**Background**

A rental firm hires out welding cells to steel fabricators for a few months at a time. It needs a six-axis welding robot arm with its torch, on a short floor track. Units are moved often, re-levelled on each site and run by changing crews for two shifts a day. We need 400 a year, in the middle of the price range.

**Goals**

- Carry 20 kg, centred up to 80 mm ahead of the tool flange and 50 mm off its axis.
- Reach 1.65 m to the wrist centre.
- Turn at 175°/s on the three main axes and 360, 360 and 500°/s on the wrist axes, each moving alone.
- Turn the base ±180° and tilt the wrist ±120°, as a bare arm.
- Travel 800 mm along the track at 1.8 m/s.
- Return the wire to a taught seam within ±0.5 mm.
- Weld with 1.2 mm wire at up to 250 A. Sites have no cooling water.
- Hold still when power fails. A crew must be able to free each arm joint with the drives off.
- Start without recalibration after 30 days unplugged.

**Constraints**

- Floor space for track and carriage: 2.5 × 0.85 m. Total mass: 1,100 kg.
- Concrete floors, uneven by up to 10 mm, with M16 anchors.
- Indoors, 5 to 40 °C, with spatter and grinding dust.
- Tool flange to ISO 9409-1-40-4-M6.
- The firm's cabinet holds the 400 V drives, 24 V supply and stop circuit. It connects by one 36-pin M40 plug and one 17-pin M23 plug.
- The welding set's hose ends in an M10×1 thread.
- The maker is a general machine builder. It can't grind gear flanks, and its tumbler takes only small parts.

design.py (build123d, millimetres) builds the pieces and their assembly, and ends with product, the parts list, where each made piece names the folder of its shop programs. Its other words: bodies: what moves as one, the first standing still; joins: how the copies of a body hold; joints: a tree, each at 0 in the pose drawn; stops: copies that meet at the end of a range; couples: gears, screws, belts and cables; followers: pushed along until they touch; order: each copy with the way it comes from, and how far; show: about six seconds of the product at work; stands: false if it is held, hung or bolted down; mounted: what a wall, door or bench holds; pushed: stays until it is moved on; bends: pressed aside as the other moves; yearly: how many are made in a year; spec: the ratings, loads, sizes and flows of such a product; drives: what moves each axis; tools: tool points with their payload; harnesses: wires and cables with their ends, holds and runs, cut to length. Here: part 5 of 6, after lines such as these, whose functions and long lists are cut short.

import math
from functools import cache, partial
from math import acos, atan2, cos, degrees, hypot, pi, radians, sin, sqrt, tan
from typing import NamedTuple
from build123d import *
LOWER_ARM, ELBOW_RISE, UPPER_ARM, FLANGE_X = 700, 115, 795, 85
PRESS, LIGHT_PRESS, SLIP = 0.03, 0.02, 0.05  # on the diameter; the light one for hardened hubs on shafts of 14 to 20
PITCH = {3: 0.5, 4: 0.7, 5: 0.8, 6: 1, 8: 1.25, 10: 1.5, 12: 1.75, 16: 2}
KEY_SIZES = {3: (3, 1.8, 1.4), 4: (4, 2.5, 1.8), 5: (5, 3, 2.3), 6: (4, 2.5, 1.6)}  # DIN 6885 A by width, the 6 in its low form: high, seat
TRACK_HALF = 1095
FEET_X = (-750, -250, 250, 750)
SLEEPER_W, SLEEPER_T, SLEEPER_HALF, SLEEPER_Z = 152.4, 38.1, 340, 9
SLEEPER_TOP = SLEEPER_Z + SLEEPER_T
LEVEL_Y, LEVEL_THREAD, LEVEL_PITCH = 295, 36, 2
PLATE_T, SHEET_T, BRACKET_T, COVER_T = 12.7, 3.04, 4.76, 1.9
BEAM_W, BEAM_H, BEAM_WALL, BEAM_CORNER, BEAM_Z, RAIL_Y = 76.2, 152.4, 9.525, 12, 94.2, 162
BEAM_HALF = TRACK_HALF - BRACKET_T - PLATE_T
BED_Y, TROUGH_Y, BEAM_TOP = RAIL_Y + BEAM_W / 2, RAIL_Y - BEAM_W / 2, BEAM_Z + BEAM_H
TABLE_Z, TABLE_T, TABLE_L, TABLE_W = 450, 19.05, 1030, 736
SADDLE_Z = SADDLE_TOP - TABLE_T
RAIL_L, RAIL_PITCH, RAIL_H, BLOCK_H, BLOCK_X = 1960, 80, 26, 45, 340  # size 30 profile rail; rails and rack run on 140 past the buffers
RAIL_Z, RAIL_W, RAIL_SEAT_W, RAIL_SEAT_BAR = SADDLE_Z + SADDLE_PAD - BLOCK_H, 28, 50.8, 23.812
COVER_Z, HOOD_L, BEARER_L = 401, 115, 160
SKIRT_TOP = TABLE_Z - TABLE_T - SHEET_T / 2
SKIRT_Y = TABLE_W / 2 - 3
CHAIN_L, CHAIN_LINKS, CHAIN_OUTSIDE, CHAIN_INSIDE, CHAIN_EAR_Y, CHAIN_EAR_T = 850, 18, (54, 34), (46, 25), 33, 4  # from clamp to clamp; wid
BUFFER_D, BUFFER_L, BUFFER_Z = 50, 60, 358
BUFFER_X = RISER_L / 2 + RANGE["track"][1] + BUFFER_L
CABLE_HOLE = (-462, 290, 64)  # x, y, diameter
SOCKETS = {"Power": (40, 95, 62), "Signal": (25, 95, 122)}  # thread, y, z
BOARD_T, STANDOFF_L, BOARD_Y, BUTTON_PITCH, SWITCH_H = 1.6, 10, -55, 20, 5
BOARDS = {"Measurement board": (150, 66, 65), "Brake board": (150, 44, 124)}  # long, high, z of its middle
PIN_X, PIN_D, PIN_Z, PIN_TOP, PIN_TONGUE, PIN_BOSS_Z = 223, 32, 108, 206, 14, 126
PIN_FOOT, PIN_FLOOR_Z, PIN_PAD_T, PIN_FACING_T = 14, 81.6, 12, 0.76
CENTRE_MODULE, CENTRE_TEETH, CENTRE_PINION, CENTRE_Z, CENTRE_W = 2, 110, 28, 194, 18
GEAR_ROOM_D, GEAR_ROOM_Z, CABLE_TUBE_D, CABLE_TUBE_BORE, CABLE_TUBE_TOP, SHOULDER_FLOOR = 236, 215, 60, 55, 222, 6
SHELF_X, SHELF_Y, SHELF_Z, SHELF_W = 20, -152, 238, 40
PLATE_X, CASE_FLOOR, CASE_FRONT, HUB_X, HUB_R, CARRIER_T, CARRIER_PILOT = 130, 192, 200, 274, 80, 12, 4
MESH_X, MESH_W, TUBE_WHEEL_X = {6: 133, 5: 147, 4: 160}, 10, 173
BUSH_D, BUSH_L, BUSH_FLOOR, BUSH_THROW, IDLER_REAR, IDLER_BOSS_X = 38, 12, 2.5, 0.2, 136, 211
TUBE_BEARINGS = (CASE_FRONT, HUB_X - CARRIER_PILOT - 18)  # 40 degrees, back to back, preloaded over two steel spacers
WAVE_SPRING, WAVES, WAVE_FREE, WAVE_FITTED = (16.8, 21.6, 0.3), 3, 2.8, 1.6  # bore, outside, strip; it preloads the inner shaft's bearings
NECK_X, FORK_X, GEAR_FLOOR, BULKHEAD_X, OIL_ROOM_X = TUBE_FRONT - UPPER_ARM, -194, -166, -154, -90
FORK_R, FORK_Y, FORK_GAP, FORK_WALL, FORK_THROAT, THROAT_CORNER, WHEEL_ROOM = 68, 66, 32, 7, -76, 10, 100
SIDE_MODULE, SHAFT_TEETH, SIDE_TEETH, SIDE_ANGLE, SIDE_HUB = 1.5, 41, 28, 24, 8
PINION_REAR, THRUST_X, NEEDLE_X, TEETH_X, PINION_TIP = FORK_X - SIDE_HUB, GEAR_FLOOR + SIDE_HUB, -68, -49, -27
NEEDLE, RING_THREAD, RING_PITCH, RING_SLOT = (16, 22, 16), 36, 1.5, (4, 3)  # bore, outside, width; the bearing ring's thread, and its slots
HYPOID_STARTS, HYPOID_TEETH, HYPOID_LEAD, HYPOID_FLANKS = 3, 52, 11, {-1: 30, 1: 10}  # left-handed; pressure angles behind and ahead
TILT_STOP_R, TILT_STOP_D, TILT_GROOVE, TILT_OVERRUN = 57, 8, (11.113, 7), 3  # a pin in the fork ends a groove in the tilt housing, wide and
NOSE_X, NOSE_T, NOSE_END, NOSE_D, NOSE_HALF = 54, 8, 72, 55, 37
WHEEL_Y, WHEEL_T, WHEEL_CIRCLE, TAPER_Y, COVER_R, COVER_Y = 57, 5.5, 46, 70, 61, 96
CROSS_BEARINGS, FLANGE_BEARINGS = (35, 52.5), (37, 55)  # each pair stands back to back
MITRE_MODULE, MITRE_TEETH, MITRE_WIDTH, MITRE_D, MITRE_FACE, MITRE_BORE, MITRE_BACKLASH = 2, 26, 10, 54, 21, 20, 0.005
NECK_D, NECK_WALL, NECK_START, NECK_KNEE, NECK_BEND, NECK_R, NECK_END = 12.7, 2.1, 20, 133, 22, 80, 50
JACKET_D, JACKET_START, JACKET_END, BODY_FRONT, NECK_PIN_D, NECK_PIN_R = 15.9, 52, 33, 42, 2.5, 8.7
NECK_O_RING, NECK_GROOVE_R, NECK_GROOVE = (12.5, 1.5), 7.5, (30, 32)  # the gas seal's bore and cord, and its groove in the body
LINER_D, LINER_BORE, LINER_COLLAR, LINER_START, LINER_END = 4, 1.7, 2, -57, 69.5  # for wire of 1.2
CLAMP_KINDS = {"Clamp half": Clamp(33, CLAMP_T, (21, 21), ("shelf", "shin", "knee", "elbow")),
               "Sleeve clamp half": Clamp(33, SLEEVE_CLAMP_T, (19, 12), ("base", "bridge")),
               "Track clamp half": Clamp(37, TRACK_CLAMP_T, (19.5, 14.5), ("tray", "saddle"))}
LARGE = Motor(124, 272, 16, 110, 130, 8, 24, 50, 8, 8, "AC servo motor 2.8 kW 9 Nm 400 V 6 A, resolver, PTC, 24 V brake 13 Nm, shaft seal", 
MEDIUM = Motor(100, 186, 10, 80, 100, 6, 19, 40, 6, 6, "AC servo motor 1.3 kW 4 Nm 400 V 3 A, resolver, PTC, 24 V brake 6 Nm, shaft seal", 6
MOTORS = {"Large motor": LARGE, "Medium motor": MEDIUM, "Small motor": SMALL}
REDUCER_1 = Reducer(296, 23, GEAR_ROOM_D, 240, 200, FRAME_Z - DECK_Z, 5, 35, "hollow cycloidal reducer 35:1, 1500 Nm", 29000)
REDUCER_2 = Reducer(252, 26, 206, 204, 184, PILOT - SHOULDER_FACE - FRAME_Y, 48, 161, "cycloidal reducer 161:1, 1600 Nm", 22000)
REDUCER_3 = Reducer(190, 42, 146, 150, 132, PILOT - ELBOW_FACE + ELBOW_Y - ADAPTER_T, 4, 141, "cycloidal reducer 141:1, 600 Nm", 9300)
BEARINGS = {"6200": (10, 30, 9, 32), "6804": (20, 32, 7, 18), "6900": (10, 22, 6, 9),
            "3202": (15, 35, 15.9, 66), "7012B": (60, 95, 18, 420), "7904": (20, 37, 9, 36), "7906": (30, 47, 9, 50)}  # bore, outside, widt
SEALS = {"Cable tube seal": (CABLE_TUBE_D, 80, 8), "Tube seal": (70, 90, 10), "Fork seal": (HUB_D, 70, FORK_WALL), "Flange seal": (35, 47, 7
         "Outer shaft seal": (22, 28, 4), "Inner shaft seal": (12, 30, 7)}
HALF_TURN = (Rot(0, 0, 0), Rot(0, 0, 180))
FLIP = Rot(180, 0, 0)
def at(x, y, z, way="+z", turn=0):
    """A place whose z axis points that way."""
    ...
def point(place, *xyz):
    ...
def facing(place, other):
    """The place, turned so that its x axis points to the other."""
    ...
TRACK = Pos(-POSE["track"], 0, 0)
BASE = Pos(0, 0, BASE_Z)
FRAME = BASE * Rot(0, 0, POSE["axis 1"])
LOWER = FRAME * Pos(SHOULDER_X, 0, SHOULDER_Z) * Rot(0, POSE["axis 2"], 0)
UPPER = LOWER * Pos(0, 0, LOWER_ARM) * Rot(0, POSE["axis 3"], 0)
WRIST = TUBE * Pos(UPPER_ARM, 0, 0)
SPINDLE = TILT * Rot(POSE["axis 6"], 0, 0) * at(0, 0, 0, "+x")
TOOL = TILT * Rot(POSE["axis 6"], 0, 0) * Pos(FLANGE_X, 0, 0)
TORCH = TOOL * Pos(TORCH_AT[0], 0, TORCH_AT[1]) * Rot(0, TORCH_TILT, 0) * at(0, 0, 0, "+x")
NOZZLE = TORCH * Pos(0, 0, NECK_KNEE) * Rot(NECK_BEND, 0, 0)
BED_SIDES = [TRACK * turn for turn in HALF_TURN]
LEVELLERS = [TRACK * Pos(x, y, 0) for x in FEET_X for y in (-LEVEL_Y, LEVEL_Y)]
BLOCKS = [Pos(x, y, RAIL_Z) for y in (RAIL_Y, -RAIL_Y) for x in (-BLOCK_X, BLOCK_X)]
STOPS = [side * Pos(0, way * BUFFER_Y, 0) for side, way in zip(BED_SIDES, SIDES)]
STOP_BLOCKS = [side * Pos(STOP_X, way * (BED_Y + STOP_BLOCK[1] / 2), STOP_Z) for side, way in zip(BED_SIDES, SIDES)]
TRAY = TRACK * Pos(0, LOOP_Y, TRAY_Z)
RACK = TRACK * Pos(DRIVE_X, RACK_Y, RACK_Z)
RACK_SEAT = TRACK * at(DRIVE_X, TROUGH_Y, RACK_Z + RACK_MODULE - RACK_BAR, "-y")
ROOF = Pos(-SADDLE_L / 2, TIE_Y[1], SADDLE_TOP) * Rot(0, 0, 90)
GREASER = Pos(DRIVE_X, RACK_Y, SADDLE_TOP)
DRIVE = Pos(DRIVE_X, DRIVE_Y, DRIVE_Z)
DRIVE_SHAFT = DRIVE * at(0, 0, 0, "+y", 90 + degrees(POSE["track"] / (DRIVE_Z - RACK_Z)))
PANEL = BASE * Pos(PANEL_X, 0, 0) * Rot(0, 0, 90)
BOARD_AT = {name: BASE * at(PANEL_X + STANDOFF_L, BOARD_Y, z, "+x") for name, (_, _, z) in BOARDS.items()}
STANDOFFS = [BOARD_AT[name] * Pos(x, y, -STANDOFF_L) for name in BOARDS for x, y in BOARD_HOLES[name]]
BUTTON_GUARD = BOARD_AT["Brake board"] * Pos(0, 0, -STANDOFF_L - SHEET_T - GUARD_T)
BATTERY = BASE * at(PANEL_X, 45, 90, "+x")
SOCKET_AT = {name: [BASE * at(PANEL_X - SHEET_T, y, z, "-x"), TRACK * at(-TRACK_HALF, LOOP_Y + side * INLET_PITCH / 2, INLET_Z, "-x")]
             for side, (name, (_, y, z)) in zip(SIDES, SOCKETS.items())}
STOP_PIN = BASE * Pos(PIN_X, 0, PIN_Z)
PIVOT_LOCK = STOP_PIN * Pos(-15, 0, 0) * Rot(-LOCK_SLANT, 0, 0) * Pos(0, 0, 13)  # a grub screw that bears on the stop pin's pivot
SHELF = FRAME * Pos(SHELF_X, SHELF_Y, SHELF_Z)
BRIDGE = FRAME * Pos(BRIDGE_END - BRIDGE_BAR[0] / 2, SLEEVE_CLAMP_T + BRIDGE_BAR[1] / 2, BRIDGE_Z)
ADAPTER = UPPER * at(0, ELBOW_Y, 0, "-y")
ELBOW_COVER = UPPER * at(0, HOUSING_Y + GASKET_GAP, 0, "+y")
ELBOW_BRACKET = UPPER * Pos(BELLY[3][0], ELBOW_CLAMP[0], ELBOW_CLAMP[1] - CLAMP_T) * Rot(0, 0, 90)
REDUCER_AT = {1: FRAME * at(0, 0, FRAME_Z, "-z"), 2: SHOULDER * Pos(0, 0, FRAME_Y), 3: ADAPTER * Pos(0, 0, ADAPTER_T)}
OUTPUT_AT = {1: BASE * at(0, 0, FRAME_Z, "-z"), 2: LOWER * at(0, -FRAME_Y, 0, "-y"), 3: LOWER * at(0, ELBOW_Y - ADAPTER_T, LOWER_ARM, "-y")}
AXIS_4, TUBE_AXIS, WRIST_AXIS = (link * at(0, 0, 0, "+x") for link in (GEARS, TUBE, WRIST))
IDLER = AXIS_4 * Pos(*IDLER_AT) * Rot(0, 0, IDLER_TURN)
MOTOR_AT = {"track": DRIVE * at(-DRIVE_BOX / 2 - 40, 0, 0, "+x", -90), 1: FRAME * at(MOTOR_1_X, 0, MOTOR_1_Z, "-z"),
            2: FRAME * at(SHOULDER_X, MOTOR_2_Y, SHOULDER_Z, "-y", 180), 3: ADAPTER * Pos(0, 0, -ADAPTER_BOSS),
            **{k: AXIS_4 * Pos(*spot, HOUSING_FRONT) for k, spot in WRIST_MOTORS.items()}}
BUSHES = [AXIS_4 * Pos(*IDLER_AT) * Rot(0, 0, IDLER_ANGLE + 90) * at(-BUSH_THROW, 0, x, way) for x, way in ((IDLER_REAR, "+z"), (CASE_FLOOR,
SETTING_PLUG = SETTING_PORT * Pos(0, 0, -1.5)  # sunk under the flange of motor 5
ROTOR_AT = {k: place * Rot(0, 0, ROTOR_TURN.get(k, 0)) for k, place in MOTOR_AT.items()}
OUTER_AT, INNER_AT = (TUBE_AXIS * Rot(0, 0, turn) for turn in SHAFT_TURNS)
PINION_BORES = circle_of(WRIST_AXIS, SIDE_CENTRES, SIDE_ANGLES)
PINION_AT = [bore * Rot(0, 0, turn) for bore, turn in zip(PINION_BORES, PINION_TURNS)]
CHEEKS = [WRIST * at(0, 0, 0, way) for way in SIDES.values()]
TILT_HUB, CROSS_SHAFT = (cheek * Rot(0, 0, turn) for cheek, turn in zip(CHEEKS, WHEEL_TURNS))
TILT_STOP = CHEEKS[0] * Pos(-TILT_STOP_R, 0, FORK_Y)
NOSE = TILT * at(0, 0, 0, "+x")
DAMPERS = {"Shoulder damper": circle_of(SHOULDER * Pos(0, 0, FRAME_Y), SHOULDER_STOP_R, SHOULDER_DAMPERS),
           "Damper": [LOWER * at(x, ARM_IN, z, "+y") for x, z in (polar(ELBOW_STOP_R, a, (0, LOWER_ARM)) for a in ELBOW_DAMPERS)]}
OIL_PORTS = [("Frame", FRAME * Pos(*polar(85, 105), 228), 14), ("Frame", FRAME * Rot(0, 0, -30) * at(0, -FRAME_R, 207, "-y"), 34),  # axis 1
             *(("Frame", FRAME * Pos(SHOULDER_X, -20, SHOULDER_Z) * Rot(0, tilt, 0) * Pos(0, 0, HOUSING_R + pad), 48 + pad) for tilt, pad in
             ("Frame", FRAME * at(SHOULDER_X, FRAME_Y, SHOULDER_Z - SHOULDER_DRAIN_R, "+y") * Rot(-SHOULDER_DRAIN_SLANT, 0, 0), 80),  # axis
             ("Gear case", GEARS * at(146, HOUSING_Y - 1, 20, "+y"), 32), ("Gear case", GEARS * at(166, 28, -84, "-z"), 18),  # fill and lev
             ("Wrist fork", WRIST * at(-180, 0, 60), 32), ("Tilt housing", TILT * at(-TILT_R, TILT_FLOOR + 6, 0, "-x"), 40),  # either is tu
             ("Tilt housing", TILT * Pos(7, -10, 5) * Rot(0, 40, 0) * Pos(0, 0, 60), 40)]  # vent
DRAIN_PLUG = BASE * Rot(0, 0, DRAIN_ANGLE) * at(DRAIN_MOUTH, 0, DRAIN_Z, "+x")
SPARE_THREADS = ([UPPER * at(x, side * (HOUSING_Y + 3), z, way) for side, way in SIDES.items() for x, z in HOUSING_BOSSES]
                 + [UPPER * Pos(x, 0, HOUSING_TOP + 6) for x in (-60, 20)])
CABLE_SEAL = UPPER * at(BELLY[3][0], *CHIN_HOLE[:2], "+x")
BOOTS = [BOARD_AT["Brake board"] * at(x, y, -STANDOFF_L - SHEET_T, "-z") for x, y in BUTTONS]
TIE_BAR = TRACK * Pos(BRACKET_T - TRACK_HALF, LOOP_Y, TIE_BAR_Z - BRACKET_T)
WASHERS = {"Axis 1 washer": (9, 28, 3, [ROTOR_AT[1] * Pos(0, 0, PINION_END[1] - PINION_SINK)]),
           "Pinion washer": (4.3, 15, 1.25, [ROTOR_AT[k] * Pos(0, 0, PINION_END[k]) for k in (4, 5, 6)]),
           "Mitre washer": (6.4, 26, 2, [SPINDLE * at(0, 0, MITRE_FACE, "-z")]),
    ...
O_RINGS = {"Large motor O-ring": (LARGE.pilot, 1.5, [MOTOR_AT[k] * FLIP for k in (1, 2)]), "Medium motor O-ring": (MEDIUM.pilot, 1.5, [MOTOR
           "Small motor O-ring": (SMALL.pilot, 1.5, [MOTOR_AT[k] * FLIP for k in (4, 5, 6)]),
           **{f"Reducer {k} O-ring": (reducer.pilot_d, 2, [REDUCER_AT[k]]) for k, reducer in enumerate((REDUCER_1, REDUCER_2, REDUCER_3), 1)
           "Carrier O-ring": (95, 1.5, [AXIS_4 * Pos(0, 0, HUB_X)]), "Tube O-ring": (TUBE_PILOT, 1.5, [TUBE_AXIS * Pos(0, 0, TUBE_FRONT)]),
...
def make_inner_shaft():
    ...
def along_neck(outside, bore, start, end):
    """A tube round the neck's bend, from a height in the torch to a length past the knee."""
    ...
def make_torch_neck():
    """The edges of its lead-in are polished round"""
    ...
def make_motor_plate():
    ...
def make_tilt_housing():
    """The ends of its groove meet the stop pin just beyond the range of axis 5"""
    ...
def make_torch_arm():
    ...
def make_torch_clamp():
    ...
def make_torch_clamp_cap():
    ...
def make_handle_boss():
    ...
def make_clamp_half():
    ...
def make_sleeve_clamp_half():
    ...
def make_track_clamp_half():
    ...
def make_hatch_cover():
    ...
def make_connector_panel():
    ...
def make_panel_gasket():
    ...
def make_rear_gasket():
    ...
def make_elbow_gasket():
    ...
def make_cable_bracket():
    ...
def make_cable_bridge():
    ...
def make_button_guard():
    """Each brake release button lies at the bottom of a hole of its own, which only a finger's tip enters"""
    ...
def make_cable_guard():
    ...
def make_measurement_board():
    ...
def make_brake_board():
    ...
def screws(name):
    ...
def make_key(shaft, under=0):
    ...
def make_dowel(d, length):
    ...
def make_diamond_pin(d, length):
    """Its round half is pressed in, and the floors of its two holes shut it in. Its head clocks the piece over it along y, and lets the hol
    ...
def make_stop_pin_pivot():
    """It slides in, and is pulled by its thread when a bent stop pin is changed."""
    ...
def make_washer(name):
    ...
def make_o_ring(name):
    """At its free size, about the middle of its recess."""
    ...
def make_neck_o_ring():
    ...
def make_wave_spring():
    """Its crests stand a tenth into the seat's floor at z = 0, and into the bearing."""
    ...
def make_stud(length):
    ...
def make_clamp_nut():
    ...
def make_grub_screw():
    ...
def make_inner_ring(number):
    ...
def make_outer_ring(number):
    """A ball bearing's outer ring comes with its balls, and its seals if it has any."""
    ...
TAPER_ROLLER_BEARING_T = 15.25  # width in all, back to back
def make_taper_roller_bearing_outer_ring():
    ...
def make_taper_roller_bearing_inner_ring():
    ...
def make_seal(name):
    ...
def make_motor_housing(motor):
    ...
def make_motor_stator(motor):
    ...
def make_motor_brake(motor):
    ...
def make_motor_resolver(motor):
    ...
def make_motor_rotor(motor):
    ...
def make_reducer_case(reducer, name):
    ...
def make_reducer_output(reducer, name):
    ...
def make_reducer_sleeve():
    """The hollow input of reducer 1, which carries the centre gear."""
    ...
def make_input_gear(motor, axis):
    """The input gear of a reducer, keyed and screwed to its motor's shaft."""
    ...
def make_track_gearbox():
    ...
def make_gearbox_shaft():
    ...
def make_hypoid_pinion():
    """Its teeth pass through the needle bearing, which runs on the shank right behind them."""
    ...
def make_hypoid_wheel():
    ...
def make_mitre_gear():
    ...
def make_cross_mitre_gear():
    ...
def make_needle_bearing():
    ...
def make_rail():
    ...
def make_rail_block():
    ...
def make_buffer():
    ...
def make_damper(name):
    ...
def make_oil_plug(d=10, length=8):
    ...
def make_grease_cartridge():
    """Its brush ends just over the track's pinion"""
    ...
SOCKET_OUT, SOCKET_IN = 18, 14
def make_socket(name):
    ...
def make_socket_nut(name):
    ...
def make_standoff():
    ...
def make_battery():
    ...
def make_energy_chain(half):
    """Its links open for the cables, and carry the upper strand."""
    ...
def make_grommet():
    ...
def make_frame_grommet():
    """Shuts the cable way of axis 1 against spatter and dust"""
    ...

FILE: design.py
def make_button_boot():
    """Its stem ends half a millimetre over the switch."""
    stem = SWITCH_H + 0.5 - STANDOFF_L - SHEET_T
    return turned([(0, stem), (2.5, stem), (2.5, 0.4), (4, 0.4), (4, -SHEET_T - 1), (6.4, -SHEET_T - 1, 0.6), (6.4, -SHEET_T), (5.9, -SHEET_T), (5.9, 0), (7.5, 0), (6.5, 1.4), (0, 1.4)])


def make_table_bush():
    r = CABLE_HOLE[2] / 2
    return turned([(r - 2.5, -2, 1), (r + 2, -2, 1), (r + 2, 0), (r + 0.5, 0), (r + 0.5, TABLE_T), (r + 4, TABLE_T), (r + 4, TABLE_T + 2, 1), (r - 2.5, TABLE_T + 2, 1)])


def make_neck_liner():
    """Leads the wire from its funnel at the hose's end to the tip; the gas passes outside it, and beside its flat nipple and collar."""
    tube = along_neck(LINER_D, LINER_BORE, LINER_START, LINER_END)
    with BuildPart() as liner:
        add(tube)
        for across, z, length in ((NECK_D - 0.2, NECK_START, 0.3 - LINER_COLLAR), (8.3, LINER_START, 7)):
            with BuildSketch(Plane.XY.offset(z)):
                SlotOverall(across, LINER_D + 0.2)
                Circle(LINER_BORE / 2, mode=Mode.SUBTRACT)
            extrude(amount=length)
        spin([(0, LINER_START), (LINER_D / 2 - 0.2, LINER_START), (0, LINER_START + 7)], mode=Mode.SUBTRACT)
    return liner.part


def make_neck_jacket():
    """Its braid is cut back from both ends"""
    return along_neck(JACKET_D, NECK_D + 0.1, JACKET_START, JACKET_END)


def make_nozzle_insulator():
    """Set in ceramic cement, on the diffuser and in the nozzle's seat"""
    return turned(sleeve(16, 18, 20, 63.5, 0.2))


# ================================================================ assembly
BEARING_AT = {"Tube bearing": ("7012B", [AXIS_4 * Pos(0, 0, x) for x in TUBE_BEARINGS]),
              "Idler bearing": ("6200", [IDLER * Pos(0, 0, x) for x in (IDLER_REAR - 9, CASE_FLOOR)]),
              "Outer shaft bearing": ("6804", [TUBE_AXIS * Pos(0, 0, x) for x in (TUBE_WHEEL_X, UPPER_ARM + FORK_X - 7)]),
              "Inner shaft bearing": ("6900", [TUBE_AXIS * Pos(0, 0, x) for x in (PLATE_X - 6, UPPER_ARM + GEAR_FLOOR)]),
              "Pinion thrust bearing": ("3202", [bore * Pos(0, 0, THRUST_X) for bore in PINION_BORES]),
              "Cross shaft bearing": ("7904", [CROSS_SHAFT * Pos(0, 0, y) for y in CROSS_BEARINGS]),
              "Flange bearing": ("7906", [SPINDLE * Pos(0, 0, x) for x in FLANGE_BEARINGS])}
TAPER_AT = [cheek * at(0, 0, TAPER_Y + TAPER_ROLLER_BEARING_T, "-z") for cheek in CHEEKS]
MOTOR_AXES = {"Large motor": (1, 2), "Medium motor": ("track", 3), "Small motor": (4, 5, 6)}
KEY_AT = {name: [shaft * place for (shaft, _), place in zip(seats, key_places(name))] for name, (*_, seats) in KEYS.items()}


def each(places, piece):
    return [place * piece for place in places]


def clamps(name, half):
    return each([CLAMPS[clamp] * turn for clamp in CLAMP_KINDS[name].places for turn in (FLIP, Location())], half)


def keys(shaft):
    return each(KEY_AT[shaft], make_key(shaft))


def diamond_pins(name):
    d, length, pairs = DIAMOND_PINS[name]
    return each([facing(place, dowel) * Pos(0, 0, -length / 2) for dowel, place in pairs], make_diamond_pin(d, length))


def washers(name):
    return each(WASHERS[name][3], make_washer(name))


def o_rings(name):
    return each(O_RINGS[name][2], make_o_ring(name))


def rings(name, make):
    number, places = BEARING_AT[name]
    return each(places, make(number))


def motors(name, make, places=MOTOR_AT):
    return each([places[axis] for axis in MOTOR_AXES[name]], make(MOTORS[name]))


if __name__ == "__main__":
    assembly = Compound(children=[
        *each([TRACK * Pos(x, 0, SLEEPER_Z) for x in FEET_X], make_sleeper()),  # Sleeper
        *each([TRACK * at(x + side * (SLEEPER_W - PLATE_T) / 2 - PLATE_T / 2, 0, 0, "+x") for x in FEET_X for side in (-1, 1)], make_gusset()),  # Gusset
        *each([side * Pos(0, RAIL_Y, BEAM_Z + BEAM_H / 2) for side in BED_SIDES], make_beam()),  # Beam
        *each([side * Pos(0, RAIL_Y, BEAM_TOP) for side in BED_SIDES], make_rail_seat()),  # Rail seat
        *each([side * at(BEAM_HALF, 0, 0, "+x") for side in BED_SIDES], make_end_wall()),  # End wall
        *each(STOP_BLOCKS, make_stop_block()),  # Stop block
        TRAY * make_cable_tray(),  # Cable tray-1
        make_energy_chain(Keep.BOTTOM),  # Energy chain lower half-1
        make_energy_chain(Keep.TOP),  # Energy chain upper half-1
        *each(LEVELLERS, make_levelling_screw()),  # Levelling screw
        *each([place * Pos(0, 0, SLEEPER_TOP) for place in LEVELLERS], make_lock_nut()),  # Lock nut
        *each([side * Pos(0, RAIL_Y, RAIL_Z) for side in BED_SIDES], make_rail()),  # Rail
        RACK * make_rack(),  # Rack-1
        RACK_SEAT * make_rack_seat(),  # Rack seat-1
        DRILLED["Gearbox shim"][0] * make_gearbox_shim(),  # Gearbox shim-1
        GREASER * make_grease_cartridge(),  # Grease cartridge-1
        STOPS[0] * make_buffer_bracket(),  # Buffer bracket-1
        STOPS[1] * make_buffer_bracket_left(),  # Buffer bracket left-1
        *each([stop * at(BUFFER_X, 0, BUFFER_Z, "-x") for stop in STOPS], make_buffer()),  # Buffer
        DRILLED["End plate"][0] * make_end_plate(),  # End plate-1
        DRILLED["Socket plate"][0] * make_socket_plate(),  # Socket plate-1
        *each([side * TRACK.inverse() * DRILLED["Cover bearer"][0] for side in BED_SIDES], make_cover_bearer()),  # Cover bearer
        *each([side * Pos(TRACK_HALF - HOOD_L / 2, 0, 0) for side in BED_SIDES], make_end_hood()),  # End hood
        TRACK * make_top_cover(),  # Top cover-1
        *each(BED_SIDES, make_side_cover()),  # Side cover
        *each(BLOCKS, make_rail_block()),  # Rail block
        Pos(0, 0, SADDLE_Z) * make_saddle(),  # Saddle-1
        ROOF * make_harness_guard(),  # Harness guard-1
        DRIVE * make_track_gearbox(),  # Track gearbox-1
        DRIVE_SHAFT * make_gearbox_shaft(),  # Gearbox shaft-1
        ROTOR_AT["track"] * make_input_gear(MEDIUM, "track"),  # Gearbox input-1
        DRIVE_SHAFT * make_track_pinion(),  # Track pinion-1
        *each([turn * DRILLED["Riser"][0] for turn in HALF_TURN], make_riser()),  # Riser
        Pos(0, 0, TABLE_Z - TABLE_T) * make_table(),  # Table-1
        *each(HALF_TURN, make_skirt()),  # Skirt
        at(0, -SKIRT_Y - SHEET_T / 2, SKIRT_TOP - 24, "-y") * make_name_plate(),  # Name plate-1
        Pos(0, 0, TABLE_Z) * make_adapter_disc(),  # Adapter disc-1
        BASE * make_base(),  # Base-1
        DRILLED["Hatch cover"][0] * make_hatch_cover(),  # Hatch cover-1
        DRILLED["Panel gasket"][0] * make_panel_gasket(),  # Panel gasket-1
        PANEL * make_connector_panel(),  # Connector panel-1
        *each(SOCKET_AT["Power"], make_socket("Power")),  # Power socket
        *each(SOCKET_AT["Signal"], make_socket("Signal")),  # Signal socket
        *each([place * Pos(0, 0, -t) for place, t in zip(SOCKET_AT["Power"], (SHEET_T, BRACKET_T))], make_socket_nut("Power")),  # Power socket nut
        *each([place * Pos(0, 0, -t) for place, t in zip(SOCKET_AT["Signal"], (SHEET_T, BRACKET_T))], make_socket_nut("Signal")),  # Signal socket nut
        *each(STANDOFFS, make_standoff()),  # Standoff
        BOARD_AT["Measurement board"] * make_measurement_board(),  # Measurement board-1
        BOARD_AT["Brake board"] * make_brake_board(),  # Brake board-1
        BATTERY * make_battery(),  # Battery-1
        STOP_PIN * make_stop_pin(),  # Stop pin-1
        STOP_PIN * at(-20, 0, 0, "+x") * make_stop_pin_pivot(),  # Stop pin pivot-1
        REDUCER_AT[1] * make_reducer_case(REDUCER_1, "Reducer 1 case"),  # Reducer 1 case-1
        OUTPUT_AT[1] * make_reducer_output(REDUCER_1, "Reducer 1 output"),  # Reducer 1 output-1
        REDUCER_AT[1] * make_reducer_sleeve(),  # Reducer 1 input-1
        FRAME * Pos(0, 0, CENTRE_Z) * make_centre_gear(),  # Centre gear-1
        ROTOR_AT[1] * make_axis_1_pinion(),  # Axis 1 pinion-1
        FRAME * make_frame(),  # Frame-1
        FRAME * Pos(0, 0, GEAR_ROOM_Z) * make_seal("Cable tube seal"),  # Cable tube seal-1
        REDUCER_AT[2] * make_reducer_case(REDUCER_2, "Reducer 2 case"),  # Reducer 2 case-1
        OUTPUT_AT[2] * make_reducer_output(REDUCER_2, "Reducer 2 output"),  # Reducer 2 output-1
        ROTOR_AT[2] * make_input_gear(LARGE, 2),  # Reducer 2 input-1
        LOWER * make_lower_arm(),  # Lower arm-1
        *each(DAMPERS["Shoulder damper"], make_damper("Shoulder damper")),  # Shoulder damper
        *each(DAMPERS["Damper"], make_damper("Damper")),  # Damper
        FRAME * make_frame_grommet(),  # Frame grommet-1
        BASE * make_cable_liner(),  # Cable liner-1
        BRIDGE * make_cable_bridge(),  # Cable bridge-1
        *each([SHELF, ELBOW_BRACKET], make_cable_bracket()),  # Cable bracket
        ELBOW_BRACKET * at(SHELF_W / 2, 0, 0, "+x") * make_cable_guard(),  # Cable guard-1
        *clamps("Clamp half", make_clamp_half()),  # Clamp half
        *clamps("Sleeve clamp half", make_sleeve_clamp_half()),  # Sleeve clamp half
        *clamps("Track clamp half", make_track_clamp_half()),  # Track clamp half
        REDUCER_AT[3] * make_reducer_case(REDUCER_3, "Reducer 3 case"),  # Reducer 3 case-1
        OUTPUT_AT[3] * make_reducer_output(REDUCER_3, "Reducer 3 output"),  # Reducer 3 output-1
        ROTOR_AT[3] * make_input_gear(MEDIUM, 3),  # Reducer 3 input-1
        ADAPTER * make_motor_adapter(),  # Motor adapter-1
        UPPER * make_arm_housing(),  # Arm housing-1
        CABLE_SEAL * make_grommet(),  # Grommet-1
        ELBOW_COVER * make_elbow_cover(),  # Elbow cover-1
        DRILLED["Rear gasket"][0] * make_rear_gasket(),  # Rear gasket-1
        DRILLED["Rear cover"][0] * make_rear_cover(),  # Rear cover-1
        AXIS_4 * make_motor_plate(),  # Motor plate-1
        AXIS_4 * make_gear_case(),  # Gear case-1
        *each([place * Pos(0, 0, -8) for place in (PLATE_DOWELS[0], NECK_DOWELS[0], HOUSING_DOWELS[0], TOOL_PIN)], make_dowel(6, 16)),  # Dowel
        *diamond_pins("Diamond pin"),  # Diamond pin
        *each([*(place for _, place, _ in OIL_PORTS), SETTING_PLUG], make_oil_plug()),  # Oil plug
        DRAIN_PLUG * make_oil_plug(16, 10),  # Drain plug-1
        *keys("Idler shaft"),  # Idler shaft key
        *keys("Outer shaft"),  # Outer shaft key
        *keys("Inner shaft"),  # Inner shaft key
        *keys("Hypoid pinion"),  # Hypoid pinion key
        *keys("Tool flange"),  # Tool flange key
        ROTOR_AT[4] * make_axis_4_pinion(),  # Axis 4 pinion-1
        ROTOR_AT[5] * make_axis_5_pinion(),  # Axis 5 pinion-1
        ROTOR_AT[6] * make_axis_6_pinion(),  # Axis 6 pinion-1
        IDLER * make_idler_shaft(),  # Idler shaft-1
        *each(BUSHES, make_idler_bush()),  # Idler bush
        BUSHES[1] * Pos(BUSH_THROW, 0, -BUSH_L) * make_setting_rod(),  # Setting rod-1
        IDLER * Pos(0, 0, MESH_X[4]) * make_idler_wheel(),  # Idler wheel-1
        INNER_AT * Pos(0, 0, MESH_X[6]) * make_small_bore_wheel(),  # Small bore wheel-1
        OUTER_AT * Pos(0, 0, MESH_X[5]) * make_large_bore_wheel(),  # Large bore wheel-1
        TUBE_AXIS * Pos(0, 0, TUBE_WHEEL_X) * make_tube_wheel(),  # Tube wheel-1
        AXIS_4 * Pos(0, 0, HUB_X) * make_seal_carrier(),  # Seal carrier-1
        AXIS_4 * Pos(0, 0, HUB_X + CARRIER_T - 10) * make_seal("Tube seal"),  # Tube seal-1
        TUBE_AXIS * make_tube_spacer(),  # Tube spacer-1
        AXIS_4 * make_outer_tube_spacer(),  # Outer tube spacer-1
        TUBE_AXIS * make_tube(),  # Tube-1
        OUTER_AT * make_outer_shaft(),  # Outer shaft-1
        INNER_AT * make_inner_shaft(),  # Inner shaft-1
        AXIS_4 * Pos(0, 0, PLATE_X - BEARINGS["6900"][2] - WAVE_FITTED) * make_wave_spring(),  # Wave spring-1

        *each([TUBE_AXIS * Pos(0, 0, TUBE_WHEEL_X + 9), WRIST_AXIS * at(0, 0, FORK_X - 9, "-z")], make_seal("Outer shaft seal")),  # Outer shaft seal
        OUTER_AT * Pos(0, 0, MESH_X[5] + 1) * make_seal("Inner shaft seal"),  # Inner shaft seal-1
        WRIST_AXIS * make_wrist_neck(),  # Wrist neck-1
        OUTER_AT * Pos(0, 0, UPPER_ARM + FORK_X) * make_outer_shaft_gear(),  # Outer shaft gear-1
        INNER_AT * at(0, 0, UPPER_ARM + GEAR_FLOOR, "-z") * make_inner_shaft_gear(),  # Inner shaft gear-1
        *each([PINION_AT[0] * Pos(0, 0, FORK_X), PINION_AT[1] * at(0, 0, GEAR_FLOOR, "-z")], make_side_gear()),  # Side gear
        *each(PINION_AT, make_hypoid_pinion()),  # Hypoid pinion
        *each([bore * Pos(0, 0, NEEDLE_X) for bore in PINION_BORES], make_needle_bearing()),  # Needle bearing
        *each([bore * Pos(0, 0, GEAR_FLOOR) for bore in PINION_BORES], make_bearing_ring()),  # Bearing ring
        *each([TILT_HUB, CROSS_SHAFT], make_hypoid_wheel()),  # Hypoid wheel
        WRIST * make_wrist_fork(),  # Wrist fork-1
        *each([cheek * at(0, 0, FORK_GAP + FORK_WALL, "-z") for cheek in CHEEKS], make_seal("Fork seal")),  # Fork seal
        *each(CHEEKS, make_wrist_cover()),  # Wrist cover
        *each(TAPER_AT, make_taper_roller_bearing_inner_ring()),  # Taper bearing inner ring
        *each(TAPER_AT, make_taper_roller_bearing_outer_ring()),  # Taper bearing outer ring
        TILT_HUB * make_tilt_housing(),  # Tilt housing-1
        TILT_HUB * make_tilt_hub(),  # Tilt hub-1
        CROSS_SHAFT * make_cross_shaft(),  # Cross shaft-1
        *each([place * Pos(0, 0, -8.5) for place in WHEEL_DOWELS], make_dowel(5, 40)),  # Wheel dowel
        TILT_STOP * FLIP * make_dowel(TILT_STOP_D, 40),  # Tilt stop pin-1
        CROSS_SHAFT * make_seal_sleeve(),  # Seal sleeve-1
        *each([CROSS_SHAFT * Pos(0, 0, y + 9) for y in CROSS_BEARINGS], make_axle_spacer()),  # Axle spacer
        CROSS_SHAFT * make_cross_mitre_gear(),  # Cross mitre gear-1
        SPINDLE * make_mitre_gear(),  # Mitre gear-1
        NOSE * make_nose_ring(),  # Nose ring-1
        NOSE * Pos(0, 0, NOSE_END - 7) * make_seal("Flange seal"),  # Flange seal-1
        SPINDLE * make_flange_spacer(),  # Flange spacer-1
        SPINDLE * make_tool_flange(),  # Tool flange-1
        SPINDLE * Pos(0, 0, FLANGE_X) * make_torch_disc(),  # Torch disc-1
        TOOL * ACROSS * make_torch_arm(),  # Torch arm-1
        TORCH * make_torch_clamp(),  # Torch clamp-1
        TORCH * make_torch_clamp_cap(),  # Torch clamp cap-1
        TORCH * make_torch_body(),  # Torch body-1
        TORCH * make_torch_handle(),  # Torch handle-1
        TORCH * make_torch_neck(),  # Torch neck-1
        TORCH * make_neck_ferrule(),  # Neck ferrule-1
        TORCH * make_neck_nut(),  # Neck nut-1
        TORCH * make_nut_insert(),  # Nut insert-1
        TORCH * Pos(0, 0, sum(NECK_GROOVE) / 2) * make_neck_o_ring(),  # Neck O-ring-1
        NOZZLE * make_diffuser(),  # Diffuser-1
        NOZZLE * make_nozzle_insulator(),  # Nozzle insulator-1
        NOZZLE * make_contact_tip(),  # Contact tip-1
        NOZZLE * make_gas_nozzle(),  # Gas nozzle-1
        TIE_BAR * make_tie_bar(),  # Tie bar-1
        *each(clamp_studs("tray"), make_stud(STUDS["tray"])),  # Tray stud
        *each(clamp_studs("base"), make_stud(STUDS["base"])),  # Base stud
        *each(CLAMP_NUTS, make_clamp_nut()),  # Clamp nut
        BASE * Pos(PIN_X, 0, PIN_FLOOR_Z) * make_stop_pin_pad(),  # Stop pin pad-1
        STOP_PIN * Pos(0, 0, -PIN_FOOT - PIN_FACING_T) * make_pad_facing(),  # Pad facing-1
        *each(BOOTS, make_button_boot()),  # Button boot
        BUTTON_GUARD * make_button_guard(),  # Button guard-1
        DRILLED["Elbow gasket"][0] * make_elbow_gasket(),  # Elbow gasket-1
        *each([*SPARE_THREADS, PIVOT_LOCK], make_grub_screw()),  # Grub screw
        Pos(*CABLE_HOLE[:2], TABLE_Z - TABLE_T) * make_table_bush(),  # Table bush-1
        TORCH * make_torch_sleeve(),  # Torch sleeve-1
        TORCH * make_neck_liner(),  # Neck liner-1
        TORCH * make_neck_jacket(),  # Neck jacket-1
        NOZZLE * make_nozzle_seat(),  # Nozzle seat-1
        NOZZLE * make_nozzle_washer(),  # Nozzle washer-1
        TORCH * make_handle_boss(),  # Handle boss-1
        TORCH_PIN * Pos(0, 0, -7.3) * make_dowel(4, 10),  # Torch pin-1
        NECK_PIN * Pos(0, 0, -4) * make_dowel(NECK_PIN_D, 8),  # Neck pin-1
        *diamond_pins("Arm dowel"),  # Arm dowel
        *each([place * Pos(0, 0, -12) for place in LARGE_DOWELS], make_dowel(12, 24)),  # Large dowel
        *diamond_pins("Large diamond pin"),  # Large diamond pin
        *washers("Axis 1 washer"),  # Axis 1 washer
        *washers("Pinion washer"),  # Pinion washer
        *washers("Mitre washer"),  # Mitre washer
        *washers("Pinion shim"),  # Pinion shim
        *washers("Side gear washer"),  # Side gear washer
        *washers("Cross shaft shim"),  # Cross shaft shim
        *washers("Mitre shim"),  # Mitre shim
        *washers("Cover shim"),  # Cover shim
        *o_rings("Large motor O-ring"),  # Large motor O-ring
        *o_rings("Medium motor O-ring"),  # Medium motor O-ring
        *o_rings("Small motor O-ring"),  # Small motor O-ring
        *o_rings("Reducer 1 O-ring"),  # Reducer 1 O-ring
        *o_rings("Reducer 2 O-ring"),  # Reducer 2 O-ring
        *o_rings("Reducer 3 O-ring"),  # Reducer 3 O-ring
        *o_rings("Carrier O-ring"),  # Carrier O-ring
        *o_rings("Tube O-ring"),  # Tube O-ring
        *o_rings("Cover O-ring"),  # Cover O-ring
        *o_rings("Nose O-ring"),  # Nose O-ring
        *o_rings("Drain O-ring"),  # Drain O-ring
        *screws("Rotor track screw"),  # Rotor track screw
        *screws("Rotor 1 screw"),  # Rotor 1 screw
        *screws("Rotor 2 screw"),  # Rotor 2 screw
        *screws("Rotor 3 screw"),  # Rotor 3 screw
        *screws("Rotor 4 screw"),  # Rotor 4 screw
        *screws("Rotor 5 screw"),  # Rotor 5 screw
        *screws("Rotor 6 screw"),  # Rotor 6 screw
        *motors("Large motor", make_motor_housing),  # Large motor housing
        *motors("Large motor", make_motor_stator),  # Large motor stator
        *motors("Large motor", make_motor_brake),  # Large motor brake
        *motors("Large motor", make_motor_resolver),  # Large motor resolver
        *motors("Large motor", make_motor_rotor, ROTOR_AT),  # Large motor rotor
        *motors("Medium motor", make_motor_housing),  # Medium motor housing
        *motors("Medium motor", make_motor_stator),  # Medium motor stator
        *motors("Medium motor", make_motor_brake),  # Medium motor brake
        *motors("Medium motor", make_motor_resolver),  # Medium motor resolver
        *motors("Medium motor", make_motor_rotor, ROTOR_AT),  # Medium motor rotor
        *motors("Small motor", make_motor_housing),  # Small motor housing
        *motors("Small motor", make_motor_stator),  # Small motor stator
        *motors("Small motor", make_motor_brake),  # Small motor brake
        *motors("Small motor", make_motor_resolver),  # Small motor resolver
        *motors("Small motor", make_motor_rotor, ROTOR_AT),  # Small motor rotor
        *rings("Tube bearing", make_inner_ring),  # Tube bearing inner ring
        *rings("Tube bearing", make_outer_ring),  # Tube bearing outer ring
        *rings("Idler bearing", make_inner_ring),  # Idler bearing inner ring
        *rings("Idler bearing", make_outer_ring),  # Idler bearing outer ring
        *rings("Outer shaft bearing", make_inner_ring),  # Outer shaft bearing inner ring
        *rings("Outer shaft bearing", make_outer_ring),  # Outer shaft bearing outer ring
        *rings("Inner shaft bearing", make_inner_ring),  # Inner shaft bearing inner ring
        *rings("Inner shaft bearing", make_outer_ring),  # Inner shaft bearing outer ring
        *rings("Pinion thrust bearing", make_inner_ring),  # Pinion thrust bearing inner ring
        *rings("Pinion thrust bearing", make_outer_ring),  # Pinion thrust bearing outer ring
        *rings("Cross shaft bearing", make_inner_ring),  # Cross shaft bearing inner ring
        *rings("Cross shaft bearing", make_outer_ring),  # Cross shaft bearing outer ring
        *rings("Flange bearing", make_inner_ring),  # Flange bearing inner ring
        *rings("Flange bearing", make_outer_ring),  # Flange bearing outer ring
        *screws("Rail screw"),  # Rail screw
        *screws("Rack screw"),  # Rack screw
        *screws("Stop screw"),  # Stop screw
        *screws("End plate screw"),  # End plate screw
        *screws("Side cover screw"),  # Side cover screw
        *screws("Top cover screw"),  # Top cover screw
        *screws("Bed earth screw"),  # Bed earth screw
        *screws("Tray chain screw"),  # Tray chain screw
        *screws("Saddle chain screw"),  # Saddle chain screw
        *screws("Block screw"),  # Block screw
        *screws("Gearbox screw"),  # Gearbox screw
        *screws("Track motor screw"),  # Track motor screw
        *screws("Saddle clamp screw"),  # Saddle clamp screw
        *screws("Harness guard screw"),  # Harness guard screw
        *screws("Table screw"),  # Table screw
        *screws("Skirt screw"),  # Skirt screw
        *screws("Disc screw"),  # Disc screw
        *screws("Foot screw"),  # Foot screw
        *screws("Deck screw"),  # Deck screw
        *screws("Hatch screw"),  # Hatch screw
        *screws("Base earth screw"),  # Base earth screw
        *screws("Panel screw"),  # Panel screw
        *screws("Standoff screw"),  # Standoff screw
        *screws("Button guard screw"),  # Button guard screw
        *screws("Board screw"),  # Board screw
        *screws("Battery screw"),  # Battery screw
        *screws("Frame screw"),  # Frame screw
        *screws("Motor 1 screw"),  # Motor 1 screw
        *screws("Motor 2 screw"),  # Motor 2 screw
        *screws("Shoulder case screw"),  # Shoulder case screw
        *screws("Shoulder damper screw"),  # Shoulder damper screw
        *screws("Elbow damper screw"),  # Elbow damper screw
        *screws("Shelf screw"),  # Shelf screw
        *screws("Bridge screw"),  # Bridge screw
        *screws("Bridge clamp screw"),  # Bridge clamp screw
        *screws("Shelf clamp screw"),  # Shelf clamp screw
        *screws("Shoulder screw"),  # Shoulder screw
        *screws("Elbow screw"),  # Elbow screw
        *screws("Arm clamp screw"),  # Arm clamp screw
        *screws("Elbow case screw"),  # Elbow case screw
        *screws("Motor 3 screw"),  # Motor 3 screw
        *screws("Elbow cover screw"),  # Elbow cover screw
        *screws("Bracket screw"),  # Bracket screw
        *screws("Elbow clamp screw"),  # Elbow clamp screw
        *screws("Rear cover screw"),  # Rear cover screw
        *screws("Gear case screw"),  # Gear case screw
        *screws("Motor 4 screw"),  # Motor 4 screw
        *screws("Motor 5 screw"),  # Motor 5 screw
        *screws("Motor 6 screw"),  # Motor 6 screw
        *screws("Carrier screw"),  # Carrier screw
        *screws("Tube wheel screw"),  # Tube wheel screw
        *screws("Neck screw"),  # Neck screw
        *screws("Fork screw"),  # Fork screw
        *screws("Wrist cover screw"),  # Wrist cover screw
        *screws("Tilt hub screw"),  # Tilt hub screw
        *screws("Nose screw"),  # Nose screw
        *screws("Cross shaft screw"),  # Cross shaft screw
        *screws("Tilt wheel screw"),  # Tilt wheel screw
        *screws("Pinion 5 screw"),  # Pinion 5 screw
        *screws("Pinion 6 screw"),  # Pinion 6 screw
        *screws("Flange mitre screw"),  # Flange mitre screw
        *screws("Tool screw"),  # Tool screw
        *screws("Torch arm screw"),  # Torch arm screw
        *screws("Torch foot screw"),  # Torch foot screw
        *screws("Torch clamp screw"),  # Torch clamp screw
    ])


# ================================================================ pieces
GREY, WHITE, DARK = "#c4c4bf paint", "#e2e3de paint", "#3e3e3c paint"
STEEL, GEAR_STEEL, IRON, CAST_ALLOY, ALLOY = "mild steel S235", "case-hardening steel 16MnCr5", "ductile iron", "aluminium A356", "aluminium 6061-T6"
MADE = [
    (STEEL, DARK, ["Sleeper", "Gusset", "Beam", "Rail seat", "Rack seat", "End wall", "Stop block", "Cable tray", "Buffer bracket", "Buffer bracket left", "Saddle", "Harness guard", "Table"]),
    (STEEL, WHITE, ["End plate", "Socket plate", "Tie bar", "Cover bearer", "End hood", "Top cover", "Side cover", "Skirt", "Adapter disc"]),
    (STEEL, GREY, ["Hatch cover", "Connector panel", "Button guard", "Cable bracket", "Cable bridge", "Cable guard"]),
    (STEEL, "steel", ["Gearbox shim"]),
    ("stainless spring steel 301", "steel", ["Pad facing"]),
    ("steel C45", "blackened steel", ["Levelling screw", "Lock nut"]),
    ("steel C45", "steel", ["Rack", "Tube spacer", "Outer tube spacer", "Flange spacer", "Axle spacer", "Outer shaft", "Inner shaft", "Idler bush", "Setting rod", "Bearing ring"]),
    ("steel C45", GREY, ["Stop pin"]),
    ("alloy steel 42CrMo4", "steel", ["Tilt hub", "Cross shaft", "Seal sleeve", "Tool flange"]),
    (GEAR_STEEL, "steel", list(GEARS_CUT)),
    (IRON, GREY, ["Base", "Frame", "Lower arm", "Tube"]),
    (CAST_ALLOY, GREY, ["Arm housing", "Rear cover", "Elbow cover", "Gear case", "Wrist neck", "Wrist fork", "Wrist cover"]),
    (ALLOY, GREY, ["Motor plate", "Motor adapter", "Seal carrier", "Nose ring", "Torch disc", "Torch arm"]),
    ("aluminium 7075-T6", GREY, ["Tilt housing"]),
    (ALLOY, DARK, ["Riser"]),
    (ALLOY, "aluminium", list(CLAMP_KINDS)),
    ("aluminium 5052-H32", "aluminium", ["Name plate"]),
    (ALLOY, "#9a94d8 paint", ["Torch clamp", "Torch clamp cap"]),
    ("brass C360", "nickel", ["Torch body", "Nozzle seat", "Neck ferrule", "Diffuser"]),
    ("brass C360", "brass", ["Nut insert"]),
    ("copper", "nickel", ["Torch neck", "Gas nozzle"]),
    ("copper", "copper", ["Contact tip"]),
    ("phenolic laminate", "black plastic", ["Torch handle", "Handle boss"]),
    ("phenolic laminate", "#d8d8d4 plastic", ["Torch sleeve", "Neck nut"]),
    ("acetal (POM)", "black plastic", ["Cable liner"]),
    ("PTFE", "#9a94d8 plastic", ["Nozzle washer"]),
    ("rubber NBR", "black rubber", ["Panel gasket", "Rear gasket", "Elbow gasket", "Stop pin pad"]),
    ("FR4", "green", list(BOARDS)),
]
# threads on a piece's own axis: outside or not, diameter, pitch, from z, to z
AXIAL_THREADS = {
    "Levelling screw": [(True, LEVEL_THREAD, LEVEL_PITCH, 0, 56)], "Lock nut": [(False, LEVEL_THREAD, LEVEL_PITCH, 12, 0)], "Bearing ring": [(True, RING_THREAD, RING_PITCH, SIDE_HUB, 0)],
    "Torch body": [(True, 20, 1.5, -70, -34), (True, 24, 1.5, 42, 26), (False, 10, 1, -70, -58)], "Torch handle": [(False, 20, 1.5, -30, -74)], "Nut insert": [(False, 24, 1.5, 23, 46)],
    "Diffuser": [(False, 6, 1, 78, 68)], "Nozzle seat": [(True, 22, 1, 63, 54.5)], "Gas nozzle": [(False, 22, 1, 56, 65)],
    "Drain plug": [(True, 16, 1.5, 1, -9)], "Grease cartridge": [(True, 10, 1, 0, -10)],
    "Contact tip": [(True, 6, 1, 70, 76)], "Buffer": [(True, 10, 1.5, 0, -20)], "Oil plug": [(True, 10, 1, 1, -7)], "Standoff": [(False, 3, 0.5, 0, STANDOFF_L)],
    **{f"{name.capitalize()} stud": [(True, 5, PITCH[5], length, 0)] for name, length in STUDS.items()},
    **{f"{name} socket": [(True, d, 1.5, 0, -SOCKET_IN)] for name, (d, _, _) in SOCKETS.items()},
    **{f"{name} socket nut": [(False, d, 1.5, 0, -5)] for name, (d, _, _) in SOCKETS.items()},
}


def threads(name):
    found = [{"male": False, "d": h.d, "pitch": h.pitch, "from": point(h.mouth), "to": point(h.mouth, 0, 0, -h.depth)} for h in holes_of(name) if h.kind == "tap"]
    found += [{"male": male, "d": d, "pitch": pitch, "from": [0, 0, z0], "to": [0, 0, z1]} for male, d, pitch, z0, z1 in AXIAL_THREADS.get(name, [])]
    return {"threads": found} if found else {}


def unit(sold_as, material, finish, grams):
    return {name: {"bought": sold_as, "material": material, "finish": finish, "grams": round(mass, 1), **threads(name)} for name, mass in grams.items()}


pieces = {name: {"folder": name.lower().replace(" ", "_"), "material": material, "finish": finish, **threads(name)} for material, finish, names in MADE for name in names}
pieces |= {name: {"bought": f"{s.standard} M{s.d}x{s.length}", "finish": "zinc steel"} for name, s in SCREWS.items()}
for name, motor in MOTORS.items():
    for part, share, material, finish in (("housing", 0.43, "aluminium", GREY), ("stator", 0.24, "steel", "copper"), ("rotor", 0.2, "steel", "steel"),
                                          ("brake", 0.1, "steel", "blackened steel"), ("resolver", 0.03, "steel", "zinc steel")):
        pieces |= unit(motor.name, material, finish, {f"{name} {part}": share * motor.grams})
for k, reducer, case in ((1, REDUCER_1, 0.37), (2, REDUCER_2, 0.22), (3, REDUCER_3, 0.4)):
    for part, share, finish in (("case", case, GREY), ("output", 0.97 - case, "steel"), ("input", 0.03, "steel")):
        pieces |= unit(reducer.name, "steel", finish, {f"Reducer {k} {part}": share * reducer.grams})
for name, (number, _) in BEARING_AT.items():
    bore, outside, width, grams = BEARINGS[number]
    kind = {"3": "double-row angular-contact ball bearing", "6": "sealed ball bearing", "7": "angular-contact ball bearing"}[number[0]]
    pieces |= unit(f"{kind} {number}, {bore} x {outside} x {width}", "bearing steel 100Cr6", "ground steel", {f"{name} inner ring": 0.4 * grams, f"{name} outer ring": 0.6 * grams})
for name, (shaft, outside, width) in SEALS.items():
    pieces |= unit(f"rotary shaft seal {shaft} x {outside} x {width}, type A, FKM", "rubber FKM", "black rubber", {name: (outside ** 2 - shaft ** 2) * width / 700})
for name, (bore, cord, _) in O_RINGS.items():
    pieces |= unit(f"O-ring {bore} x {cord}, NBR 70", "rubber NBR", "black rubber", {name: bore * cord ** 2 / 320})
for name, (bore, outside, thickness, _) in WASHERS.items():
    pieces |= unit(f"hardened {name.split()[-1]} {bore} x {outside} x {thickness}", "steel", "steel", {name: (outside ** 2 - bore ** 2) * thickness / 162})
for name, (d, length, _) in DIAMOND_PINS.items():
    pieces |= unit(f"diamond locating pin {d} p6 x {length}, head {d - SLIP:g}, hardened", "steel", "ground steel", {name: d ** 2 * length / 200})
for name, (width, length, _, _) in KEYS.items():
    high = KEY_SIZES[width][0]
    pieces |= unit(f"parallel key DIN 6885 A {width}x{high}x{length}", "steel", "steel", {f"{name} key": width * high * length / 140})
pieces |= {
    **unit(f"profile rail and carriage 30, standard, {RAIL_L} long, 38.7 kN", "bearing steel", "ground steel", {"Rail": 4.47 * RAIL_L, "Rail block": 880}),
    **unit("taper roller bearing 30204, 20 x 47 x 15.25", "bearing steel 100Cr6", "ground steel", {"Taper bearing inner ring": 80, "Taper bearing outer ring": 40}),
    **unit("right-angle planetary gearbox 7:1, 120 Nm", "steel", "blackened steel", {"Track gearbox": 6000, "Gearbox shaft": 2000, "Gearbox input": 350}),
    # the hypoid and mitre gears come from a gear cutter, lapped in pairs
    **unit(f"hypoid wheel, {HYPOID_TEETH} teeth, case-hardened", "steel", "steel", {"Hypoid wheel": 330}),
    **unit(f"hypoid pinion, {HYPOID_STARTS} starts, case-hardened and ground", "steel", "steel", {"Hypoid pinion": 310}),
    **unit(f"mitre gear, module {MITRE_MODULE}, {MITRE_TEETH} teeth, case-hardened, with keyway", "steel", "steel", {"Mitre gear": 150}),
    **unit(f"mitre gear, module {MITRE_MODULE}, {MITRE_TEETH} teeth, case-hardened, with tapped back", "steel", "steel", {"Cross mitre gear": 180}),
    **unit("drawn-cup needle bearing HK1616, 16 x 22 x 16", "bearing steel 100Cr6", "ground steel", {"Needle bearing": 16}),
    **unit("rubber buffer 50 x 60, stud M10", "rubber", "black rubber", {"Buffer": 190}),
    **unit("stop damper 30 x 20, polyurethane on a steel hub, for an M10 screw", "steel", "grey rubber", {"Damper": 55}),
    **unit("split cable entry seal for a 56 hole, two ways", "rubber NBR", "black rubber", {"Grommet": 40}),
    **unit("rubber bush for a 64 hole", "rubber NBR", "black rubber", {"Table bush": 18}),
    **unit(f"energy chain {CHAIN_INSIDE[1]} x {CHAIN_INSIDE[0]} inside, radius 100, {CHAIN_LINKS} links, with end brackets", "PA6", "black plastic",
           {"Energy chain lower half": 225, "Energy chain upper half": 195}),
    **unit("push button sealing boot for an 11 hole", "silicone", "black rubber", {"Button boot": 0.5}),
    **unit("MIG neck liner 4 x 1.7, brass spiral", "brass", "brass", {"Neck liner": 20}),
    **unit("insulating sleeve 12.8 x 15.9, silicone on glass, under a stainless braid", "silicone", "nickel", {"Neck jacket": 16}),
    **unit("O-ring {} x {}, FKM 75".format(*NECK_O_RING), "rubber FKM", "black rubber", {"Neck O-ring": 0.1}),
    **unit(f"wave spring for a bearing of 22, {WAVE_FREE} free, 60 N at {WAVE_FITTED}", "spring steel", "steel", {"Wave spring": 0.3}),
    **unit("mica-glass tube 16 x 18, for 700 C", "mica", "#d8d8d4 plastic", {"Nozzle insulator": 5}),
    **unit("automatic grease cartridge 15 ml with brush, M10x1", "PA6", "grey plastic", {"Grease cartridge": 45}),
    **unit("screw plug DIN 906 M16x1.5", "steel", "zinc steel", {"Drain plug": 12}),
    **unit("split cable entry seal for a 64 hole, two ways", "rubber NBR", "black rubber", {"Frame grommet": 28}),
    **unit("stop damper 50 x 30, polyurethane on a steel hub, for an M16 screw", "steel", "grey rubber", {"Shoulder damper": 190}),
    **unit("parallel pin with internal thread ISO 8735 10m6 x 40, hardened", "steel", "ground steel", {"Stop pin pivot": 22}),
    **unit(f"weld stud ISO 13918 PT M5 x {STUDS['tray']}", STEEL, "copper", {"Tray stud": 6}),
    **unit(f"weld stud ISO 13918 PT M5 x {STUDS['base']}", STEEL, "copper", {"Base stud": 5}),
    **unit("screw plug DIN 906 M10x1", "steel", "zinc steel", {"Oil plug": 4}),
    **unit("circular panel socket M40, 36 pins, 630 V 10 A, earthed shell, with nut", "zinc", "nickel", {"Power socket": 160, "Power socket nut": 20}),
    **unit("circular panel socket M23, 17 pins, 125 V 7 A, with nut", "zinc", "nickel", {"Signal socket": 60, "Signal socket nut": 10}),
    **unit("hexagon standoff M3 x 10, tapped through", "brass", "nickel", {"Standoff": 1.6}),
    **unit("lithium battery pack 3.6 V 7 Ah with fuse and diode, not rechargeable", "ABS", "black plastic", {"Battery": 70}),
    "Dowel": {"bought": "ISO2338 6x16"}, "Wheel dowel": {"bought": "ISO2338 5x40"}, "Tilt stop pin": {"bought": "ISO2338 8x40"},
    "Large dowel": {"bought": "ISO2338 12x24"}, "Torch pin": {"bought": "ISO2338 4x10"}, "Neck pin": {"bought": "ISO2338 2.5x8"},
    "Clamp nut": {"bought": "ISO7040 M5", "finish": "zinc steel"}, "Grub screw": {"bought": "ISO4026 M8x8", "finish": "zinc steel"},
}
for name in ("Pad facing", "Wave spring"):
    pieces[name]["flexible"] = True


# ================================================================ bodies, joins and joints
def copies(name, *numbers):
    return [f"{name}-{n}" for n in numbers]


def first(*names):
    return [f"{name}-1" for name in names]


def up_to(name, count):
    return copies(name, *range(1, count + 1))


def motor_parts(axis, *parts):
    name = next(n for n, axes in MOTOR_AXES.items() if axis in axes)
    return [f"{name} {part}-{MOTOR_AXES[name].index(axis) + 1}" for part in parts or ("housing", "stator", "brake", "resolver")]


def clamp_halves(name):
    piece = next(p for p, kind in CLAMP_KINDS.items() if name in kind.places)
    k = 2 * CLAMP_KINDS[piece].places.index(name)
    return copies(piece, k + 1, k + 2)


# what each bearing is pressed into, and what it is pressed onto
SEATED = {"Tube bearing": [("Gear case-1", "Tube-1")] * 2,
          "Idler bearing": [(bush, "Idler shaft-1") for bush in up_to("Idler bush", 2)],
          "Outer shaft bearing": [("Tube wheel-1", "Outer shaft-1"), ("Wrist neck-1", "Outer shaft-1")],
          "Inner shaft bearing": [("Motor plate-1", "Inner shaft-1"), ("Wrist fork-1", "Inner shaft-1")],
          "Pinion thrust bearing": [("Wrist fork-1", pinion) for pinion in up_to("Hypoid pinion", 2)],
          "Taper bearing": [(cover, "Tilt hub-1") for cover in up_to("Wrist cover", 2)],
          "Cross shaft bearing": [("Cross shaft-1", "Tilt hub-1")] * 2, "Flange bearing": [("Nose ring-1", "Tool flange-1")] * 2}
SLID_IN = ("Idler bearing", "Inner shaft bearing", "Pinion thrust bearing")  # these are on their shafts first, and their outer rings slide into the housing
# the gear on each key of a shaft
KEYED = {"Idler shaft": first("Idler wheel"), "Outer shaft": first("Large bore wheel", "Outer shaft gear"), "Inner shaft": first("Small bore wheel", "Inner shaft gear"),
         "Hypoid pinion": up_to("Side gear", 2), "Tool flange": first("Mitre gear")}
PORT_PLUG = f"Oil plug-{len(OIL_PORTS) + 1}"
MOTOR_WASHERS = {1: "Axis 1 washer-1", **{k: f"Pinion washer-{k - 3}" for k in (4, 5, 6)}}
MOTOR_RINGS = {1: "Large motor O-ring-1", 2: "Large motor O-ring-2", 3: "Medium motor O-ring-1", **{k: f"Small motor O-ring-{k - 3}" for k in (4, 5, 6)}}
MOTOR_GEARS = {"track": "Gearbox input-1", 2: "Reducer 2 input-1", 3: "Reducer 3 input-1", **{k: f"Axis {k} pinion-1" for k in (1, 4, 5, 6)}}

bodies = {
    "bed": [],
    "carriage": [*first("Saddle", "Track gearbox", "Table", "Table bush", "Name plate", "Adapter disc", "Base", "Hatch cover", "Panel gasket", "Connector panel", "Power socket", "Signal socket",
                        "Power socket nut", "Signal socket nut", *BOARDS, "Battery", "Stop pin pivot", "Stop pin pad", "Reducer 1 output", "Cable liner", "Button guard", "Harness guard"),
                 *first("Energy chain upper half", "Pad facing", "Gearbox shim", "Grease cartridge", "Drain plug", "Drain O-ring"), "Grub screw-9", *up_to("Base stud", 2), *copies("Clamp nut", 3, 4), *up_to("Button boot", len(BOOTS)),
                 *up_to("Rail block", 4), *up_to("Riser", 2), *up_to("Skirt", 2), *up_to("Standoff", len(STANDOFFS)), *motor_parts("track"), *clamp_halves("saddle"), *clamp_halves("base")],
    "track pinion": first("Gearbox shaft", "Track pinion"),
    "stop pin": first("Stop pin"),
    "frame": [*first("Frame", "Reducer 1 case", "Reducer 2 case", "Cable tube seal", "Cable bracket", "Cable bridge", "Reducer 1 O-ring", "Reducer 2 O-ring"), *up_to("Shoulder damper", 2),
              *up_to("Large motor O-ring", 2), *motor_parts(1), *motor_parts(2), *clamp_halves("bridge"), *clamp_halves("shelf")],
    "centre gear": first("Centre gear", "Reducer 1 input"),
    "lower arm": [*first("Lower arm", "Reducer 2 output", "Reducer 3 output"), *up_to("Damper", 2), *clamp_halves("shin"), *clamp_halves("knee")],
    "arm housing": [*first("Arm housing", "Reducer 3 case", "Motor adapter", "Grommet", "Elbow cover", "Rear gasket", "Rear cover", "Motor plate", "Gear case", "Seal carrier", "Tube seal", "Cable guard"),
                    *first("Medium motor O-ring", "Reducer 3 O-ring", "Carrier O-ring", "Elbow gasket"), *up_to("Small motor O-ring", 3), *up_to("Grub screw", len(SPARE_THREADS)),
                    *first("Setting rod", "Outer tube spacer", "Wave spring"), PORT_PLUG,
                    "Cable bracket-2", *up_to("Idler bush", 2), *first("Dowel", "Diamond pin"), *clamp_halves("elbow"), *(part for k in (3, 4, 5, 6) for part in motor_parts(k))],
    "idler": first("Idler shaft"),
    "tube": [*first("Tube", "Tube wheel", "Tube spacer", "Wrist neck", "Wrist fork"), *up_to("Fork seal", 2), *up_to("Wrist cover", 2), "Dowel-2", "Diamond pin-2",
             "Tube O-ring-1", *up_to("Cover O-ring", 2), *up_to("Pinion shim", 2), *up_to("Cover shim", 2), *up_to("Bearing ring", 2)],
